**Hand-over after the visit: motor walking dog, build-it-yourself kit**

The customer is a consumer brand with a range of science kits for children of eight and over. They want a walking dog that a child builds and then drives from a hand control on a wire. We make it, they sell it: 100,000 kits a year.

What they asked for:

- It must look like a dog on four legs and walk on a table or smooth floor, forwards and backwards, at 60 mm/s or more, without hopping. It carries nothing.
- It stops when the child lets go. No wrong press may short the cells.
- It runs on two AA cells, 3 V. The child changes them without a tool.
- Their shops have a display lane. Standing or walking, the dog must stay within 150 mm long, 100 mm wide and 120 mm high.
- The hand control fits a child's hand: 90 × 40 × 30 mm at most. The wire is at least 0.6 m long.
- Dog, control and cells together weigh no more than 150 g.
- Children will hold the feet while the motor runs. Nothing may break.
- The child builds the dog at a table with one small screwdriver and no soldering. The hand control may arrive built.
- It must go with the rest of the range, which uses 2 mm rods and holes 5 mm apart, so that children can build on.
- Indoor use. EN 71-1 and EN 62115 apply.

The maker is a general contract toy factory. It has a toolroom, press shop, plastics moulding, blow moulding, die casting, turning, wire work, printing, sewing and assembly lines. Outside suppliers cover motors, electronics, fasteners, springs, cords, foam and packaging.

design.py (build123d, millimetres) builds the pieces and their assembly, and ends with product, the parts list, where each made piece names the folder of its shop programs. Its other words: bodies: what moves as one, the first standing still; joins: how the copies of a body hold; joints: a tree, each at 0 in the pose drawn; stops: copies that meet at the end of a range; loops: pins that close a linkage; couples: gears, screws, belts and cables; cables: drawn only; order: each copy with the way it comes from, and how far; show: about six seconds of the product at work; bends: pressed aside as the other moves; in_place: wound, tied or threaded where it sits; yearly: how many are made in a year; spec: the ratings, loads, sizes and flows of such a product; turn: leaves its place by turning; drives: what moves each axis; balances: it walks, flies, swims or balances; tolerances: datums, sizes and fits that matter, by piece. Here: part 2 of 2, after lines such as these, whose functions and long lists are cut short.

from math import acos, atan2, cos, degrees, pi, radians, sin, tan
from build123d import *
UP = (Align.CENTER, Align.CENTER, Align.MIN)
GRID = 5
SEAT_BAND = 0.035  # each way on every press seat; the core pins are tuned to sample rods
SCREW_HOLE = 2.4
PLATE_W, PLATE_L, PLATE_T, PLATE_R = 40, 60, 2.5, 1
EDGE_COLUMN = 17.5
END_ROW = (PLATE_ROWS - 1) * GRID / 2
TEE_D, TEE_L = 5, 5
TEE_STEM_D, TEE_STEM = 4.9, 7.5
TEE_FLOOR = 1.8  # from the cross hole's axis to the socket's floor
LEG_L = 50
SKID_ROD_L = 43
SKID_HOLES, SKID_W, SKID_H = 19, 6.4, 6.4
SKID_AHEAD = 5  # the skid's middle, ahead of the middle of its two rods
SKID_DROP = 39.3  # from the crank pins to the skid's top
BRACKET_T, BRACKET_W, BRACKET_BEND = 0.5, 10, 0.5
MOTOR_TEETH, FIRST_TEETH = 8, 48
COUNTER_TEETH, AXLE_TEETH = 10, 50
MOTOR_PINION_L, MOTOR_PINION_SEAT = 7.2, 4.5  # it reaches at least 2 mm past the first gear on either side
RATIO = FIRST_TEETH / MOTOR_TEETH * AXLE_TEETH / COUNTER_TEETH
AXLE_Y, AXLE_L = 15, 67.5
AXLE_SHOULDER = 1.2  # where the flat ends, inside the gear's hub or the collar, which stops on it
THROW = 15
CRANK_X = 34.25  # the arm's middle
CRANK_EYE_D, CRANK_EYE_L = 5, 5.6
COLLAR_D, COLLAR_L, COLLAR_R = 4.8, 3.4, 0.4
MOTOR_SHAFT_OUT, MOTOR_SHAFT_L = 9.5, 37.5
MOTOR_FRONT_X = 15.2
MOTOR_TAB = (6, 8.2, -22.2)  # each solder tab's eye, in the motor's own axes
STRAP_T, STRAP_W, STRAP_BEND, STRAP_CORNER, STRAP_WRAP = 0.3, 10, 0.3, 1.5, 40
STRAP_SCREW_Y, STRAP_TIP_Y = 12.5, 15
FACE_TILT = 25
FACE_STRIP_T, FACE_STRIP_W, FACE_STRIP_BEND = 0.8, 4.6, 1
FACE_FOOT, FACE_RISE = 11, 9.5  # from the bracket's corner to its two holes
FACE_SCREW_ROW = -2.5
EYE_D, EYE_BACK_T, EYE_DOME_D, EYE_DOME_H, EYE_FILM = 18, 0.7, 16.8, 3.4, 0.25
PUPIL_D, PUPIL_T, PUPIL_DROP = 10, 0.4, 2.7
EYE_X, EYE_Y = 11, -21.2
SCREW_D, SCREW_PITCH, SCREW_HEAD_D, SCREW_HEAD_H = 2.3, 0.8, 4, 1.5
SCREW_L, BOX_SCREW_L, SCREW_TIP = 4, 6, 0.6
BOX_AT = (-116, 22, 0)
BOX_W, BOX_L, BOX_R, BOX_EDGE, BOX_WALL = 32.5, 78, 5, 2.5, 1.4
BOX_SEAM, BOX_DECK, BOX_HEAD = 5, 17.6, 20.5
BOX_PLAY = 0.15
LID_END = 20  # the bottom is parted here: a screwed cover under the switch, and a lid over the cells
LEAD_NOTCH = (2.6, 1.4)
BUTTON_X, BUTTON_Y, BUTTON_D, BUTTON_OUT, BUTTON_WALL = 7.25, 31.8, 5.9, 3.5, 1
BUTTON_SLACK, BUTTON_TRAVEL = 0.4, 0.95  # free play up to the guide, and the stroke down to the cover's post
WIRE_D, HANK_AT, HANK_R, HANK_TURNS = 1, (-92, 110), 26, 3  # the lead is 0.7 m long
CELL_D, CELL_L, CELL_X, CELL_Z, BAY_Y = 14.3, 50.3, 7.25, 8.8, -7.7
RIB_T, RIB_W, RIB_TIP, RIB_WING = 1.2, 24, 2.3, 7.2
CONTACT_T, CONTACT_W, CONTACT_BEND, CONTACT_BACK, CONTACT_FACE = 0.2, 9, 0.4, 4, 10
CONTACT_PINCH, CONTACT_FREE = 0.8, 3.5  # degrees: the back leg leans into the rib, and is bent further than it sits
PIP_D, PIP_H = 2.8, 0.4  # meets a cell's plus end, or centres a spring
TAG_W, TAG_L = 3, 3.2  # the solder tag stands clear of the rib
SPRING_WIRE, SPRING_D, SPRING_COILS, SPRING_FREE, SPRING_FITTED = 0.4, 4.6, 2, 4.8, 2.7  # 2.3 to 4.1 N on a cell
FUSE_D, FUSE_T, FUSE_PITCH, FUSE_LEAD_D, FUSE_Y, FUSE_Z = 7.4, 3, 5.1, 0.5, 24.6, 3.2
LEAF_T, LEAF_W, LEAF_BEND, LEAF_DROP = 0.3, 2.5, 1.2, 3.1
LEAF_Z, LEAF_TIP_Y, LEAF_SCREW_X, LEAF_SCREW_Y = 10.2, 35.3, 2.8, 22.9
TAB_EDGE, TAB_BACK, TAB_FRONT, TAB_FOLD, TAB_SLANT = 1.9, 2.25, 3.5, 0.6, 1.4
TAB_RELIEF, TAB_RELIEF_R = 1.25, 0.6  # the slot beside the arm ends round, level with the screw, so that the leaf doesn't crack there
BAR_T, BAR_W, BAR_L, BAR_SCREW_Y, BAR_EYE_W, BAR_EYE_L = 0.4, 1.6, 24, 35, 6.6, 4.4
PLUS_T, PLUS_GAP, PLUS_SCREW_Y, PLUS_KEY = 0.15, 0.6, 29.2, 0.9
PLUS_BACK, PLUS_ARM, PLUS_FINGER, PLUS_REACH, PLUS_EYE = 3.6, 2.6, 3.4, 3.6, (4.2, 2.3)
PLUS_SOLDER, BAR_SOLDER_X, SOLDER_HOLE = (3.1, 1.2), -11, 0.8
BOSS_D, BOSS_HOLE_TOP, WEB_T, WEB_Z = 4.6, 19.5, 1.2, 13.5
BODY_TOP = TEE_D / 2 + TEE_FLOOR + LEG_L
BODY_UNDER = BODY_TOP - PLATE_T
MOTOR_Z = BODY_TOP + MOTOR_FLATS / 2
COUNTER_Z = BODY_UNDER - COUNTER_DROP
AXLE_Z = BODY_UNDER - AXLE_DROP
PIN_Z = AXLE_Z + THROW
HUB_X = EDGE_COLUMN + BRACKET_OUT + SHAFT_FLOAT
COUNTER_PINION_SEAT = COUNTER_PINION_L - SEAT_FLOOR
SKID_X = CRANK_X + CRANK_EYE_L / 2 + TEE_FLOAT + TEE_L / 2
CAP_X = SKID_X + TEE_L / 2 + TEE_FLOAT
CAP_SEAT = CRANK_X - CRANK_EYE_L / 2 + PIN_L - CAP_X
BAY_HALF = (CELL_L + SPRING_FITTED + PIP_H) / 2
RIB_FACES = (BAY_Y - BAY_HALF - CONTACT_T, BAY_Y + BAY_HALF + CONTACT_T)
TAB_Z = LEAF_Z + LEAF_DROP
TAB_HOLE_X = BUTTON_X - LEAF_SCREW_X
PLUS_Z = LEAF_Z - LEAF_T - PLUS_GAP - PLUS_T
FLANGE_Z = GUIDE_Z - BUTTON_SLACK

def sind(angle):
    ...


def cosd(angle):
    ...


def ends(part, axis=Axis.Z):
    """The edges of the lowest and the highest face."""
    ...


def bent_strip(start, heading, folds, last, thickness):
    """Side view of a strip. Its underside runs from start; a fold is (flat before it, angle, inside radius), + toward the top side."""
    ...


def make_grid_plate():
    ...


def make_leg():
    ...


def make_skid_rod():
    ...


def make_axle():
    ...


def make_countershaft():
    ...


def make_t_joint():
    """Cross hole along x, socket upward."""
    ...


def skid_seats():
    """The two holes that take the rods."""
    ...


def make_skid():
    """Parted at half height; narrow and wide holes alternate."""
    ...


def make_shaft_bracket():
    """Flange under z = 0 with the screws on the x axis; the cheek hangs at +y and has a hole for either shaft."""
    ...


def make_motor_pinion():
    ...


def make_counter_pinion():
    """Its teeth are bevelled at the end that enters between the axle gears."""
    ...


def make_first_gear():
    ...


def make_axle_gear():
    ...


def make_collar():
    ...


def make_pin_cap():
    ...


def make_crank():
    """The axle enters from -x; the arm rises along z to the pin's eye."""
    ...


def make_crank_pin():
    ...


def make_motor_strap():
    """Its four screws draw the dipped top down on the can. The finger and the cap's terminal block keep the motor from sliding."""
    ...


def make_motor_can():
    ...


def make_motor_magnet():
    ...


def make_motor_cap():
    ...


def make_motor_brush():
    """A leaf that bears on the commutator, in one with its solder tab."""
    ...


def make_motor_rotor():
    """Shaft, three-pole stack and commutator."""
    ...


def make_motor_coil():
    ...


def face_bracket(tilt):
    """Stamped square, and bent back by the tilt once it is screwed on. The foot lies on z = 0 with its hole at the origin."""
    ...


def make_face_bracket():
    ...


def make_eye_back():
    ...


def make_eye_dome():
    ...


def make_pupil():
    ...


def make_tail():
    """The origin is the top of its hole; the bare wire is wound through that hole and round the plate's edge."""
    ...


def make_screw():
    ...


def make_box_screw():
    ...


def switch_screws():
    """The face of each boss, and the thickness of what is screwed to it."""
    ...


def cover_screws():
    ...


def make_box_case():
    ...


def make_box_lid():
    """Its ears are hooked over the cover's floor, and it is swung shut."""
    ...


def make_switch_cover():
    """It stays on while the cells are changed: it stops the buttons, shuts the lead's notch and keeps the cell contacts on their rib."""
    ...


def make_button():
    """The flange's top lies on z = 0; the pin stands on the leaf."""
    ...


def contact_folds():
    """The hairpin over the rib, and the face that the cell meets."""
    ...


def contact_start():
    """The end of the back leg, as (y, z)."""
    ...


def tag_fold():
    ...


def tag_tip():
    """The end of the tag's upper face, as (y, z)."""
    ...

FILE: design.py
def contact(width, pips):
    """Clips over a rib whose tip is on z = 0 and whose cell side is y = 0."""
    with BuildPart() as part:
        extrude(bent_strip(contact_start(), CONTACT_PINCH - 90, *contact_folds(), CONTACT_T), width / 2, both=True)
        for y, mode in ((-CONTACT_T, Mode.ADD), (0, Mode.SUBTRACT)):
            with Locations([Plane((x, y, CELL_Z - RIB_TIP), z_dir=(0, -1, 0)) for x in pips]):
                Cone(PIP_D / 2 + PIP_H, PIP_D / 2, PIP_H, align=UP, mode=mode)
    return part.part


def make_cell_contact():
    with BuildPart() as part:
        add(contact(CONTACT_W, [0]))
        extrude(bent_strip(tag_tip(), 180, [tag_fold()], CONTACT_T, CONTACT_T), TAG_W / 2, both=True)
        with Locations((0, tag_tip().X - TAG_W / 3, tag_tip().Y)):
            Cylinder(SOLDER_HOLE / 2, 4 * CONTACT_T, mode=Mode.SUBTRACT)
    return part.part


def make_cell_link():
    return contact(CONTACT_W + 2 * CELL_X, [-CELL_X, CELL_X])


def tag_eye():
    """Its y and z in the box."""
    return RIB_FACES[1] + tag_tip().X - TAG_W / 3, RIB_TIP + tag_tip().Y


def make_cell_spring():
    with BuildPart() as spring:
        Cylinder(SPRING_D / 2, SPRING_FITTED, align=UP)
        Cylinder(SPRING_D / 2 - SPRING_WIRE, SPRING_FITTED, align=UP, mode=Mode.SUBTRACT)
    return spring.part


def make_fuse():
    """In the box's own axes. One lead ends in the plus spring's eye, the other turns back into the eye of the plus cell's tag."""
    (eye_x, eye_y), (tag_y, tag_z) = (PLUS_SOLDER[0], PLUS_SCREW_Y + PLUS_SOLDER[1]), tag_eye()
    far_x, turn_y, over = eye_x + FUSE_PITCH, FUSE_Y + FUSE_D / 2 + 0.8, FUSE_Z + FUSE_T / 2 + 0.7
    with BuildPart() as fuse:
        with Locations((eye_x + FUSE_PITCH / 2, FUSE_Y, FUSE_Z)):
            Cylinder(FUSE_D / 2, FUSE_T)
        fillet(fuse.edges().filter_by(GeomType.CIRCLE), 0.8)
        for way in ([(eye_x, FUSE_Y, FUSE_Z), (eye_x, eye_y, FUSE_Z), (eye_x, eye_y, PLUS_Z + 0.8)],
                    [(far_x, FUSE_Y, FUSE_Z), (far_x, turn_y, FUSE_Z), (far_x, turn_y, over), (CELL_X, tag_y, over), (CELL_X, tag_y, tag_z + 0.6)]):
            with BuildLine() as lead:
                FilletPolyline(*way, radius=0.8)
            with BuildSketch(Plane(way[0], z_dir=(0, 1, 0))):
                Circle(FUSE_LEAD_D / 2)
            sweep(path=lead.wires()[0])
    return fuse.part


def leaf_folds():
    """From the line of the tab's holes back to the rib, down, and forward under the button."""
    return [(TAB_FOLD, 90, LEAF_BEND), (LEAF_DROP - 2 * LEAF_BEND - LEAF_T, 90, LEAF_BEND)], LEAF_TIP_Y - LEAF_SCREW_Y + TAB_FOLD


def tab_side():
    """Corners (x, y, radius) of one wing of the tab, from its relief round to the front; its back edge bears on the rib."""
    arm, wing, out = LEAF_W / 2, LEAF_W / 2 + TAB_RELIEF, TAB_HOLE_X + TAB_EDGE
    return [(arm, -TAB_FOLD, 0), (arm, TAB_RELIEF_R, TAB_RELIEF_R), (wing, TAB_RELIEF_R, TAB_RELIEF_R), (wing, -TAB_BACK, 0.2), (out, -TAB_BACK, 0.3),
            (out, TAB_EDGE, 0.6), (wing + TAB_SLANT, TAB_EDGE, 0.6), (wing, TAB_FRONT, 0.6)]


def make_switch_leaf():
    """The origin is the middle of the tab's top; its inner hole takes the screw, its outer one a core of the lead."""
    with BuildPart() as leaf:
        extrude(bent_strip((0, 0), 180, *leaf_folds(), LEAF_T), LEAF_W / 2, both=True)
        with BuildSketch():
            add(rounded_outline(mirrored(tab_side())))
            with GridLocations(2 * TAB_HOLE_X, 0, 2, 1):
                Circle(SCREW_HOLE / 2, mode=Mode.SUBTRACT)
        extrude(amount=-LEAF_T)
    return leaf.part


def rounded_outline(corners):
    with BuildSketch() as flat:
        Polygon(*[corner[:2] for corner in corners], align=None)
        for x, y, radius in corners:
            if radius:
                fillet(flat.vertices().sort_by_distance((x, y, 0))[0], radius)
    return flat.sketch


def mirrored(corners):
    return corners + [(-x, y, radius) for x, y, radius in corners[::-1]]


def plus_outline():
    """Corners (x, y, radius) about the screw: a keyed back, two arms, and a finger under each leaf."""
    key, out, (eye_x, eye_y) = WEB_T / 2 + BOX_PLAY, BUTTON_X + PLUS_FINGER / 2, PLUS_EYE
    return mirrored([(key, PLUS_KEY - PLUS_BACK, 0.2), (key, -PLUS_BACK, 0.3), (out, -PLUS_BACK, 1), (out, PLUS_REACH, 0.3), (out - PLUS_FINGER, PLUS_REACH, 0.3),
                     (out - PLUS_FINGER, PLUS_ARM - PLUS_BACK, 0.6), (eye_x, PLUS_ARM - PLUS_BACK, 0.6), (eye_x, eye_y, 0.5)])


def bar_outline():
    """Corners about the screw: the eye's back bears on the end wall, and an arm lies over each leaf's tip."""
    eye_x, eye_y, tip = BAR_EYE_W / 2, BAR_EYE_L / 2, LEAF_TIP_Y - BAR_SCREW_Y
    return mirrored([(eye_x, -eye_y, 0.2), (eye_x, tip - BAR_W, 0.3), (BAR_L / 2, tip - BAR_W, 0.3), (BAR_L / 2, tip, 0.3), (eye_x, tip, 0.3), (eye_x, eye_y, 0.3)])


def bar_solder_eye():
    return BAR_SOLDER_X, LEAF_TIP_Y - BAR_SCREW_Y - BAR_W / 2


def flat_contact(corners, solder_eye, thickness):
    with BuildPart() as part:
        with BuildSketch():
            add(rounded_outline(corners))
            Circle(SCREW_HOLE / 2, mode=Mode.SUBTRACT)
            with Locations(solder_eye):
                Circle(SOLDER_HOLE / 2, mode=Mode.SUBTRACT)
        extrude(amount=thickness)
    return part.part


def make_plus_spring():
    return flat_contact(plus_outline(), PLUS_SOLDER, PLUS_T)


def make_minus_bar():
    return flat_contact(bar_outline(), bar_solder_eye(), BAR_T)


def make_cell():
    with BuildPart() as cell:
        Cylinder(CELL_D / 2, CELL_L - 1.2, align=UP)
        chamfer(ends(cell), 0.4)
        Cylinder(2.55, CELL_L, align=UP)
    return cell.part


# ---------------------------------------------------------------- places

def across(x, y, z, way=1, turn=0.0):
    """A place whose z axis runs across the dog; turn is the angle of its x axis, from +y toward +z."""
    return Location(Plane((x, y, z), x_dir=(0, cosd(turn), sind(turn)), z_dir=(way, 0, 0)))


def meshed(pinion_teeth, toward, teeth):
    """The turn of a wheel that lies at that angle from a pinion whose first tooth points to +y."""
    return toward + 180 + (toward * pinion_teeth + 180) / teeth


SIDES = (-1, 1)  # right, left
AXLES = (-AXLE_Y, AXLE_Y)  # front, rear
CRANKS = [(s, y) for y in AXLES for s in SIDES]
LEGS = [(s * EDGE_COLUMN, e * END_ROW) for e in (-1, 1) for s in SIDES]
PAIR = (-GRID / 2, GRID / 2)
FLIP = Rot(180, 0, 0)
MOTOR = across(MOTOR_FRONT_X, 0, MOTOR_Z)
FACE_OUT = Vector(0, -cosd(FACE_TILT), sind(FACE_TILT))
FACE_UP = Vector(0, sind(FACE_TILT), cosd(FACE_TILT))
FACE_CORNER = Vector(0, -END_ROW - FACE_FOOT, BODY_TOP)
FACE = Location(Plane(FACE_CORNER + FACE_UP * (FACE_RISE + FACE_SCREW_ROW), x_dir=(-1, 0, 0), z_dir=FACE_OUT))
EYES = [FACE * Pos(s * EYE_X, EYE_Y, PLATE_T) for s in SIDES]
BOX = Pos(BOX_AT)

if __name__ == "__main__":
    plate, leg, tee, skid, skid_rod = make_grid_plate(), make_leg(), make_t_joint(), make_skid(), make_skid_rod()
    bracket, screw, axle, axle_gear, collar = make_shaft_bracket(), make_screw(), make_axle(), make_axle_gear(), make_collar()
    crank, pin, pin_cap, face_bracket = make_crank(), make_crank_pin(), make_pin_cap(), make_face_bracket()
    magnet, brush, coil = make_motor_magnet(), make_motor_brush(), make_motor_coil()
    eye_back, eye_dome, pupil, box_screw = make_eye_back(), make_eye_dome(), make_pupil(), make_box_screw()
    button, leaf, cell_contact, spring, cell = make_button(), make_switch_leaf(), make_cell_contact(), make_cell_spring(), make_cell()
    brackets = [Pos(s * EDGE_COLUMN, y, BODY_UNDER) * Rot(0, 0, -90 * s) for y in (-AXLE_Y, 0, AXLE_Y) for s in SIDES]
    bays = [BOX * Pos(s * CELL_X, BAY_Y - s * BAY_HALF, CELL_Z) * Rot(-90 * s, 0, 0) for s in SIDES]
    assembly = Compound(children=[
        Pos(0, 0, BODY_UNDER) * plate,  # Body plate-1
        *[place * bracket for place in brackets],  # Shaft bracket
        *[place * Pos(x, 0, -BRACKET_T) * FLIP * screw for place in brackets for x in PAIR],  # Screw
        *[Pos(x, y, BODY_TOP - LEG_L) * leg for x, y in LEGS],  # Leg
        *[Pos(x, y, TEE_D / 2) * tee for x, y in LEGS],  # Foot
        MOTOR * make_motor_can(),  # Motor can-1
        MOTOR * make_motor_cap(),  # Motor cap-1
        *[MOTOR * Rot(0, 0, turn) * magnet for turn in (0, 180)],  # Motor magnet
        MOTOR * brush,  # Motor brush-1
        MOTOR * Pos(0, 0, 2 * MOTOR_TAB[2]) * Rot(0, 180, 0) * brush,  # Motor brush-2
        MOTOR * make_motor_rotor(),  # Motor rotor-1
        *[MOTOR * Rot(0, 0, turn) * coil for turn in (0, 120, 240)],  # Motor coil
        MOTOR * Pos(0, 0, MOTOR_SHAFT_OUT - MOTOR_PINION_SEAT) * make_motor_pinion(),  # Motor pinion-1
        Pos(0, 0, BODY_TOP) * make_motor_strap(),  # Motor strap-1
        *[Pos(x, s * STRAP_SCREW_Y, BODY_TOP + STRAP_T) * screw for s in SIDES for x in PAIR],  # Screw
        across(-HUB_X - COUNTER_PINION_SEAT, 0, COUNTER_Z) * make_countershaft(),  # Countershaft-1
        across(HUB_X, 0, COUNTER_Z, 1, meshed(MOTOR_TEETH, -90, FIRST_TEETH)) * make_first_gear(),  # First gear-1
        across(-HUB_X, 0, COUNTER_Z, -1) * make_counter_pinion(),  # Counter pinion-1
        *[across(-AXLE_L / 2, y, AXLE_Z, 1, 90) * axle for y in AXLES],  # Axle
        *[across(-HUB_X, y, AXLE_Z, -1, 90) * axle_gear for y in AXLES],  # Axle gear
        *[Pos(s * CRANK_X, y, AXLE_Z) * Rot(0, 0, 90 - 90 * s) * crank for s, y in CRANKS],  # Crank
        *[across(s * (CRANK_X - CRANK_EYE_L / 2), y, PIN_Z, s) * pin for s, y in CRANKS],  # Crank pin
        *[across(s * CAP_X, y, PIN_Z, s) * pin_cap for s, y in CRANKS],  # Pin cap
        *[across(HUB_X, y, AXLE_Z, 1, 90) * collar for y in AXLES],  # Collar
        *[Pos(s * SKID_X, y, PIN_Z) * FLIP * tee for s, y in CRANKS],  # T-joint
        *[Pos(s * SKID_X, y, PIN_Z - TEE_FLOOR - SKID_ROD_L) * skid_rod for s, y in CRANKS],  # Skid rod
        *[Pos(s * SKID_X, -SKID_AHEAD, PIN_Z - SKID_DROP - SKID_H / 2) * skid for s in SIDES],  # Skid
        *[Pos(x, -END_ROW, BODY_TOP) * Rot(0, 0, 180) * face_bracket for x in PAIR],  # Face bracket
        FACE * plate,  # Face plate-1
        *[FACE * Pos(x, FACE_SCREW_ROW, -FACE_STRIP_T) * FLIP * screw for x in PAIR],  # Screw
        *[Pos(x, -END_ROW, BODY_TOP + FACE_STRIP_T) * screw for x in PAIR],  # Screw
        *[eye * eye_back for eye in EYES],  # Eye back
        *[eye * Pos(0, 0, EYE_BACK_T) * eye_dome for eye in EYES],  # Eye dome
        *[eye * Pos(0, PUPIL_DROP, EYE_BACK_T) * pupil for eye in EYES],  # Pupil
        Pos(-GRID / 2, END_ROW, BODY_TOP) * make_tail(),  # Tail-1
        BOX * make_box_case(),  # Box case-1
        BOX * make_box_lid(),  # Box lid-1
        BOX * make_switch_cover(),  # Switch cover-1
        BOX * Pos(BUTTON_X, BUTTON_Y, FLANGE_Z) * button,  # Green button-1
        BOX * Pos(-BUTTON_X, BUTTON_Y, FLANGE_Z) * button,  # Red button-1
        *[BOX * Pos(-s * BUTTON_X, LEAF_SCREW_Y, TAB_Z) * leaf for s in SIDES],  # Switch leaf
        BOX * Pos(0, BAR_SCREW_Y, LEAF_Z) * make_minus_bar(),  # Minus bar-1
        BOX * Pos(0, PLUS_SCREW_Y, PLUS_Z) * make_plus_spring(),  # Plus spring-1
        *[BOX * Pos(x, y, z - t) * FLIP * box_screw for x, y, z, t in switch_screws()],  # Box screw
        *[BOX * Pos(x, y, BOX_SEAM - BOX_WALL) * FLIP * box_screw for x, y in cover_screws()],  # Box screw
        *[BOX * Pos(s * CELL_X, RIB_FACES[1], RIB_TIP) * cell_contact for s in SIDES],  # Cell contact
        BOX * Pos(0, RIB_FACES[0], RIB_TIP) * Rot(0, 0, 180) * make_cell_link(),  # Cell link-1
        *[place * spring for place in bays],  # Cell spring
        BOX * make_fuse(),  # Fuse-1
        *[place * Pos(0, 0, SPRING_FITTED) * cell for place in bays],  # Cell
    ])


def named(piece, *numbers):
    return [f"{piece}-{n}" for n in numbers]


def in_box(x, y, z):
    return [BOX_AT[0] + x, BOX_AT[1] + y, BOX_AT[2] + z]


def wire(points, finish="#cfcbc0 plastic"):
    """A wire of the frame through these points; it heads from each one's neighbour to the next."""
    ways = [Vector(*points[min(k + 1, len(points) - 1)]) - Vector(*points[max(k - 1, 0)]) for k in range(len(points))]
    return {"d": WIRE_D, "finish": finish, "through": [["frame", list(p), list(way.normalized())] for p, way in zip(points, ways)]}


def lead_core(s):
    """One core of the twin lead: from a motor tab, in a hitch round the plate's rear bar, through a slack hank on the floor, to a switch leaf."""
    x, z, apart = MOTOR_FRONT_X + MOTOR_TAB[2], MOTOR_Z + MOTOR_TAB[1] + 0.3, s * WIRE_D / 2
    if s < 0:
        start = [(x, -MOTOR_TAB[0], z), (-11.5, -4.5, z), (-14, 2, 66), (-13, 10, 60.5), (-10.5, 15.5, 57.2)]
    else:
        start = [(x, MOTOR_TAB[0], z), (-9.3, 8, z - 1), (-10.2, 10.5, 63), (-10, 13.5, 57.4), (-8, 18, 56.6)]
    hitch = [(-7.6, 22, 57.8), (-8.2, 26.5, 55.4), (-8, 30.8, 54.2), (-7.2, 30.2, 51.1), (-6.4, 24.6, 51.2), (-6.1, 24, 54.4), (-6.1, 28, 55.2), (-5.4, 32.6, 52.8)]
    hang = [(x + apart, y, z) for x, y, z in hitch + [(-5, 44, 41), (-7, 61, 27)]]
    hang += [(x, y, z + apart) for x, y, z in [(-15, 71.5, 20), (-35.7, 72.5, 12.6), (-55.5, 76, 3.3)]]
    floor, radius = [(-74, 82 + apart, WIRE_D)], HANK_R - apart
    floor += [(HANK_AT[0] - radius * sind(a), HANK_AT[1] - radius * cosd(a), WIRE_D * (1 + a / 300)) for a in range(0, 360 * HANK_TURNS + 1, 45)]
    floor += [(-108 - apart / 2, 81 + apart, 5)]
    notch, end = BOX_SEAM + LEAD_NOTCH[1] / 2, BOX_L / 2
    through = [in_box(-apart, end + 8, notch), in_box(-apart, end, notch), in_box(-apart, end - 3, notch)]
    knot = [in_box(x - apart, end - y, z) for x, y, z in [(-1.2, 6, 6), (-1.2, 4.6, 7.7), (0, 2.6, 7.2), (1.4, 2.8, 3.6), (1.4, 6, 2.6)]]  # inside the wall it takes the pull
    tab = [in_box(-s * x, y, z) for x, y, z in [(4.8, 32.4, 5), (5.8, 28.2, 6.9), (9.4, 25.3, 7.6), (12.2, 23.4, 9.8), (BUTTON_X + TAB_HOLE_X + SCREW_HOLE / 2, LEAF_SCREW_Y, TAB_Z - LEAF_T)]]
    return wire(start + hang + floor + through + knot + tab)


def minus_wire():
    """From the right cell's spring contact to the minus bar."""
    (tag_y, tag_z), (x, y) = tag_eye(), bar_solder_eye()
    way = [(-CELL_X, tag_y, tag_z - CONTACT_T), (-7.4, 24.4, 4.8), (-7.8, 28.5, 3.8), (-8.2, 32.6, 4.6), (-10, 34.3, 6.6), (x, BAR_SCREW_Y + y, LEAF_Z)]
    return wire([in_box(*point) for point in way], "black plastic")


def made(folder, material, finish, **more):
    return {"folder": folder, "material": material, "finish": finish, **more}


def part_of(unit, material, finish, grams):
    return {"bought": unit, "material": material, "finish": finish, "grams": grams}


def bought_screw(length):
    return {"bought": f"pan head tapping screw PB{SCREW_D} x {length}, cross recess, blunt end", "material": "steel", "finish": "nickel",
            "threads": [{"male": True, "d": SCREW_D, "pitch": -SCREW_PITCH, "from": [0, 0, 0], "to": [0, 0, -length]}]}


def press_seats(*points):
    """The band of the bores whose axes pass through these points of a piece."""
    return {"features": [{"at": list(point), "size": [-SEAT_BAND, SEAT_BAND]} for point in points]}


def put(copies, way, travel):
    return {"put": copies, "from": list(way), "travel": travel}


# The 130 motor has the stock 6 V winding (12500 rpm, 6 ohm, 4 mN m an ampere), and so runs at under half speed on two cells.
# The cranks turn 175 times a minute, 190 on fresh cells, well under the 240 at which the dog would hop
MOTOR_NAME = "toy DC motor FA-130, top tabs, knurled shaft, 6 V 12500 rpm winding, run on 3 V"
MOTOR_RPM, MOTOR_RATED, GEARING_EFFICIENCY = 5600, 0.00055, 0.8  # unloaded on 3 V; the winding bears 0.7 mN m for good
MOTOR_PEAK = 0.00125  # stalled on 3 V, behind the 1.3 ohm of cells, fuse and lead
MOTOR_JAM = 0.0035  # the stall torque of the usual fast winding; the drive is sized for it
EYE_NAME = "self-adhesive googly eye 18 mm"
BLUE, GREEN, ORANGE, AMBER, NATURAL = "#52a2e4 plastic", "#7fd84f plastic", "#f06a35 plastic", "#e5884a plastic", "#d6d6cc plastic"
X, TO_LEFT, TO_RIGHT, ABOVE, BELOW = [1, 0, 0], [1, 0, 0], [-1, 0, 0], [0, 0, 1], [0, 0, -1]
MOTOR_PARTS = ["Motor can-1", "Motor cap-1", "Motor rotor-1", *named("Motor magnet", 1, 2), *named("Motor brush", 1, 2), *named("Motor coil", 1, 2, 3)]

product = {
    "name": "Wired walking dog kit",
    "yearly": 100000,
    "pieces": {
        "Body plate": made("grid_plate", "ABS", BLUE),
        "Face plate": made("grid_plate", "ABS", BLUE),
        "Shaft bracket": made("shaft_bracket", "brass C260", "nickel"),
        "Face bracket": made("face_bracket", "steel DC01", "nickel", set=True),
        "Motor strap": made("motor_strap", "steel DC01", "nickel", flexible=True),
        "Leg": made("leg", "cold-heading steel C10C", "nickel"),
        "Skid rod": made("skid_rod", "cold-heading steel C10C", "nickel"),
        "Axle": made("axle", "cold-heading steel C10C", "nickel"),
        "Countershaft": made("countershaft", "cold-heading steel C10C", "nickel"),
        "Crank pin": made("crank_pin", "cold-heading steel C10C", "nickel"),
        "Foot": made("t_joint", "PP", ORANGE),
        "T-joint": made("t_joint", "PP", ORANGE),
        "Collar": made("collar", "PP", ORANGE),
        "Pin cap": made("pin_cap", "PP", ORANGE),
        "Crank": made("crank", "PP", NATURAL),
        "Skid": made("skid", "PP", GREEN),
        "Motor pinion": made("motor_pinion", "acetal (POM)", "white plastic"),
        "Counter pinion": made("counter_pinion", "acetal (POM)", "white plastic"),
        "First gear": made("first_gear", "acetal (POM)", "white plastic"),
        "Axle gear": made("axle_gear", "acetal (POM)", AMBER),
        "Box case": made("box_case", "ABS", "black plastic"),
        "Box lid": made("box_lid", "ABS", "black plastic"),
        "Switch cover": made("switch_cover", "ABS", "black plastic"),
        "Green button": made("button", "ABS", "#46b432 plastic"),
        "Red button": made("button", "ABS", "#c0281e plastic"),
        "Switch leaf": made("switch_leaf", "spring steel", "nickel", flexible=True),
        "Plus spring": made("plus_spring", "spring steel", "nickel", flexible=True),
        "Minus bar": made("minus_bar", "brass C260", "nickel"),
        "Cell spring": made("cell_spring", "spring steel", "nickel"),
        "Cell contact": made("cell_contact", "phosphor bronze", "nickel", flexible=True),
        "Cell link": made("cell_link", "phosphor bronze", "nickel", flexible=True),
        "Screw": bought_screw(SCREW_L),
        "Box screw": bought_screw(BOX_SCREW_L),
        "Motor can": part_of(MOTOR_NAME, "steel", "zinc steel", 5.6),
        "Motor cap": part_of(MOTOR_NAME, "PA6", "#f2a636 plastic", 0.9),
        "Motor magnet": part_of(MOTOR_NAME, "ferrite", "dark grey", 1.8),
        "Motor brush": part_of(MOTOR_NAME, "copper", "copper", 0.05),
        "Motor rotor": part_of(MOTOR_NAME, "steel", "steel", 4.6),
        "Motor coil": part_of(MOTOR_NAME, "copper", "copper", 0.7),
        "Eye back": part_of(EYE_NAME, "PVC", "white plastic", 0.25),
        "Eye dome": part_of(EYE_NAME, "PET", "clear", 0.1),
        "Pupil": part_of(EYE_NAME, "PVC", "black plastic", 0.05),
        "Tail": part_of("chenille stem 6 mm, polyester pile on twisted wire", "felt", "#0a2a96 felt", 0.4),
        "Fuse": part_of("resettable fuse (PTC), radial, leads formed, 0.4 A hold, 0.8 A trip, 60 V", "PBT-GF30", "#d8b020 plastic", 0.3),
        "Cell": {"bought": "CELL AA", "grams": 23},
    },
    "tolerances": {
        "Body plate": press_seats(*[(x, y, PLATE_T / 2) for x, y in LEGS]),
        "Skid": press_seats(*[(0, y, -SKID_H / 4) for y in skid_seats()]),
        "Crank": press_seats((-CRANK_EYE_L / 2, 0, 0), (0, 0, THROW)),
        **{piece: press_seats((0, 0, TEE_STEM / 2)) for piece in ("Foot", "T-joint")},
        "Collar": press_seats((0, 0, (AXLE_SHOULDER + COLLAR_L) / 2)),
        "Pin cap": press_seats((0, 0, CAP_SEAT / 2)),
        **{piece: press_seats((0, 0, MOTOR_PINION_SEAT / 2)) for piece in ("Motor pinion", "First gear", "Counter pinion", "Axle gear")},
    },
    "bodies": {
        "frame": ["Body plate-1"],
        "rotor": ["Motor rotor-1", *named("Motor coil", 1, 2, 3), "Motor pinion-1"],
        "countershaft": ["Countershaft-1", "First gear-1", "Counter pinion-1"],
        "front axle": ["Axle-1", "Axle gear-1", *named("Crank", 1, 2), *named("Crank pin", 1, 2), *named("Pin cap", 1, 2), "Collar-1"],
        "rear axle": ["Axle-2", "Axle gear-2", *named("Crank", 3, 4), *named("Crank pin", 3, 4), *named("Pin cap", 3, 4), "Collar-2"],
        "right skid": ["Skid-1", *named("Skid rod", 1, 3), *named("T-joint", 1, 3)],
        "left skid": ["Skid-2", *named("Skid rod", 2, 4), *named("T-joint", 2, 4)],
        "green button": ["Green button-1"],
        "red button": ["Red button-1"],
    },
    "joins": [
        *[[f"Leg-{n}", other, "press"] for n in (1, 2, 3, 4) for other in ("Body plate-1", f"Foot-{n}")],
        *[[f"Skid rod-{n}", other, "press"] for n in (1, 2, 3, 4) for other in (f"T-joint-{n}", f"Skid-{2 - n % 2}")],
        *[[f"Crank pin-{n}", other, "press"] for n in (1, 2, 3, 4) for other in (f"Crank-{n}", f"Pin cap-{n}")],
        *[[f"Axle-{n}", other, "press"] for n in (1, 2) for other in (f"Axle gear-{n}", f"Collar-{n}", *named("Crank", 2 * n - 1, 2 * n))],
        ["Countershaft-1", "First gear-1", "press"],
        ["Countershaft-1", "Counter pinion-1", "press"],
        ["Motor rotor-1", "Motor pinion-1", "press"],
        *[[f"Eye back-{n}", "Face plate-1", "glue"] for n in (1, 2)],  # by their own adhesive pads
        ["Tail-1", "Body plate-1", "tie"],  # its steel wire is twisted shut round the plate's edge
        *[[clip, "Box case-1", "clamp"] for clip in ("Cell contact-1", "Cell contact-2", "Cell link-1")],
        ["Cell spring-1", "Cell contact-1", "solder"],
        ["Cell spring-2", "Cell link-1", "solder"],
        *[["Fuse-1", other, "solder"] for other in ("Cell contact-2", "Plus spring-1")],
        ["Box lid-1", "Box case-1", "snap"],
    ],
    "joints": [  # in the lower half of each turn the skids stand on the floor and lift the dog off its feet
        {"name": "front axle", "type": "hinge", "on": "frame", "moves": "front axle", "at": [0, -AXLE_Y, AXLE_Z], "axis": X},
        {"name": "rear axle", "type": "hinge", "on": "frame", "moves": "rear axle", "at": [0, AXLE_Y, AXLE_Z], "axis": X},
        {"name": "countershaft", "type": "hinge", "on": "frame", "moves": "countershaft", "at": [0, 0, COUNTER_Z], "axis": X},
        {"name": "rotor", "type": "hinge", "on": "frame", "moves": "rotor", "at": [MOTOR_FRONT_X, 0, MOTOR_Z], "axis": X},
        {"name": "right skid", "type": "hinge", "on": "front axle", "moves": "right skid", "at": [-SKID_X, -AXLE_Y, PIN_Z], "axis": X},
        {"name": "left skid", "type": "hinge", "on": "front axle", "moves": "left skid", "at": [SKID_X, -AXLE_Y, PIN_Z], "axis": X},
        {"name": "green button", "type": "slide", "on": "frame", "moves": "green button", "at": in_box(BUTTON_X, BUTTON_Y, FLANGE_Z), "axis": BELOW, "range": [-BUTTON_SLACK, BUTTON_TRAVEL]},
        {"name": "red button", "type": "slide", "on": "frame", "moves": "red button", "at": in_box(-BUTTON_X, BUTTON_Y, FLANGE_Z), "axis": BELOW, "range": [-BUTTON_SLACK, BUTTON_TRAVEL]},
    ],
    "stops": [{"joint": f"{colour} button", "at": at, "between": [f"{colour.title()} button-1", shell]}
              for colour in ("green", "red") for at, shell in ((-BUTTON_SLACK, "Box case-1"), (BUTTON_TRAVEL, "Switch cover-1"))],
    "loops": [
        {"between": ["right skid", "rear axle"], "at": [-SKID_X, AXLE_Y, PIN_Z], "axis": X},
        {"between": ["left skid", "rear axle"], "at": [SKID_X, AXLE_Y, PIN_Z], "axis": X},
    ],
    "couples": [
        {"follows": "countershaft", "drive": "front axle", "ratio": -AXLE_TEETH / COUNTER_TEETH, "between": ["Counter pinion-1", "Axle gear-1"]},
        {"follows": "rear axle", "drive": "countershaft", "ratio": -COUNTER_TEETH / AXLE_TEETH, "between": ["Axle gear-2", "Counter pinion-1"]},
        {"follows": "rotor", "drive": "countershaft", "ratio": -FIRST_TEETH / MOTOR_TEETH, "between": ["Motor pinion-1", "First gear-1"]},
    ],
    "bends": [[strip, button] for n, button in enumerate(("Green button-1", "Red button-1"), 1) for strip in (f"Switch leaf-{n}", "Plus spring-1")],
    "drives": [{"joint": "front axle", "by": ["Motor can-1", "Motor rotor-1"], "rated": MOTOR_RATED * RATIO * GEARING_EFFICIENCY,
                "peak": MOTOR_PEAK * RATIO * GEARING_EFFICIENCY, "speed": MOTOR_RPM * 6 / RATIO}],
    "balances": True,

    # One rail: 3 V from two AA cells in series; 0.12 A walking, 0.41 A stalled. The fuse opens on a short in the lead.
    # Black wire: minus cell to the minus bar, on which both leaves rest. Fuse: plus cell to the plus spring, open at rest.
    # Each leaf feeds one motor tab through a core of the twin lead. Green runs forward, red backward; none or both stop it.
    "cables": [lead_core(-1), lead_core(1), minus_wire()],
    "order": [
        {"put": ["Body plate-1"]},
        put(named("Leg", 1, 2, 3, 4), BELOW, 8),  # at the factory, while nothing stands on the plate's top, so that it lies flat on the table
        put(named("Foot", 1, 2, 3, 4), BELOW, 8),
        put(named("Shaft bracket", *range(1, 7)), BELOW, 10),
        put(named("Screw", *range(1, 13)), BELOW, 12),
        {"group": "motor", "steps": [{"put": MOTOR_PARTS}, put(["Motor pinion-1"], TO_LEFT, 8)]},
        put(["@motor"], ABOVE, 10),
        put(["Motor strap-1"], ABOVE, 20),  # its rear leg springs out until the finger drops into the notch
        put(named("Screw", *range(13, 17)), ABOVE, 20),
        *[step for n in (1, 2) for step in (
            {"group": f"axle {n}", "steps": [{"put": [f"Axle-{n}"]}, put([f"Axle gear-{n}"], TO_RIGHT, 15)]},
            put([f"@axle {n}"], TO_RIGHT, 62))],
        put(named("Collar", 1, 2), TO_LEFT, 15),
        *[step for n, (s, y) in enumerate(CRANKS, 1) for step in (
            {"group": f"crank {n}", "steps": [{"put": [f"Crank-{n}"]}, put([f"Crank pin-{n}"], [-s, 0, 0], 22)]},
            put([f"@crank {n}"], [s, 0, 0], 12))],
        *[step for n, s in enumerate(SIDES, 1) for step in (
            {"group": f"skid {n}", "steps": [{"put": [f"Skid-{n}"]}, put(named("Skid rod", n, n + 2), ABOVE, 8), put(named("T-joint", n, n + 2), ABOVE, 8)]},
            put([f"@skid {n}"], [s, 0, 0], 12),
            put(named("Pin cap", n, n + 2), [s, 0, 0], 6))],
        {"group": "countershaft", "steps": [{"put": ["Countershaft-1"]}, put(["First gear-1"], TO_LEFT, 8)]},
        put(["@countershaft"], TO_LEFT, 72),
        put(["Counter pinion-1"], TO_RIGHT, 26),  # last, with the cranks up: the skids now hold both axle gears in time
        {"group": "face", "steps": [
            {"put": ["Face plate-1"]},
            put(named("Face bracket", 1, 2), -FACE_OUT, 10),
            put(named("Screw", 17, 18), -FACE_OUT, 8),
            *[put([f"Eye back-{n}", f"Eye dome-{n}", f"Pupil-{n}"], FACE_OUT, 8) for n in (1, 2)]]},
        put(["@face"], [0, -1, 0], 20),
        put(named("Screw", 19, 20), ABOVE, 5),  # the face still stands upright and leaves the driver free; it is bent back after this
        {"put": ["Tail-1"], "in_place": "tied"},  # beside the lead, which the factory has hitched there and soldered to the motor
        {"group": "hand box", "steps": [  # every joint is soldered on the bench, before its strip meets the case
            {"put": ["Box case-1"]},
            put(["Green button-1", "Red button-1"], BELOW, 25),
            put(["Minus bar-1"], BELOW, 16),  # with the black wire and its contact hanging on it
            put(["Box screw-3"], BELOW, 20),
            put(named("Switch leaf", 1, 2), BELOW, 16),  # on the knotted lead
            put(named("Box screw", 1, 2), BELOW, 20),
            {"group": "plus side", "steps": [{"put": ["Fuse-1"]}, put(["Cell contact-2"], ABOVE, 8), put(["Plus spring-1"], ABOVE, 8)]},
            put(["@plus side"], BELOW, 16),
            put(["Box screw-4"], BELOW, 20),
            {"group": "minus contact", "steps": [{"put": ["Cell contact-1"]}, put(["Cell spring-1"], [0, -1, 0], 5)]},
            {"group": "link", "steps": [{"put": ["Cell link-1"]}, put(["Cell spring-2"], [0, 1, 0], 5)]},
            put(["@minus contact"], BELOW, 14),
            put(["@link"], BELOW, 14),
            put(["Switch cover-1"], BELOW, 14),
            put(named("Box screw", 5, 6), BELOW, 12),
            put(["Cell-1"], BELOW, 18),
            put(["Cell-2"], BELOW, 18),
            {"put": ["Box lid-1"], "turn": {"at": in_box(0, LID_END, 0), "axis": X, "angle": 12}, "path": [[0, -4, -1], [0, 0, -8]]}]},
        put(["@hand box"], ABOVE, 10),
    ],
    "show": [
        {"move": {"green button": BUTTON_TRAVEL}, "seconds": 0.3},
        {"move": {"front axle": 1080}, "seconds": 3.6, "steady": True},
        {"move": {"green button": 0, "red button": BUTTON_TRAVEL}, "seconds": 0.4},
        {"move": {"front axle": 720}, "seconds": 1.4, "steady": True},
        {"move": {"red button": 0}, "seconds": 0.3},
    ],
    # The mass is an estimate: 65 g for the walker and 65 g for the hand box with its cells.
    # A blocked skid jams the motor; the skid's two cranks, and so the two axles, share that torque.
    "spec": {"grams": 130, "volts": 3, "loads": [{"joint": axle, "newton_metres": MOTOR_JAM * RATIO * GEARING_EFFICIENCY / 2} for axle in ("front axle", "rear axle")]},
}
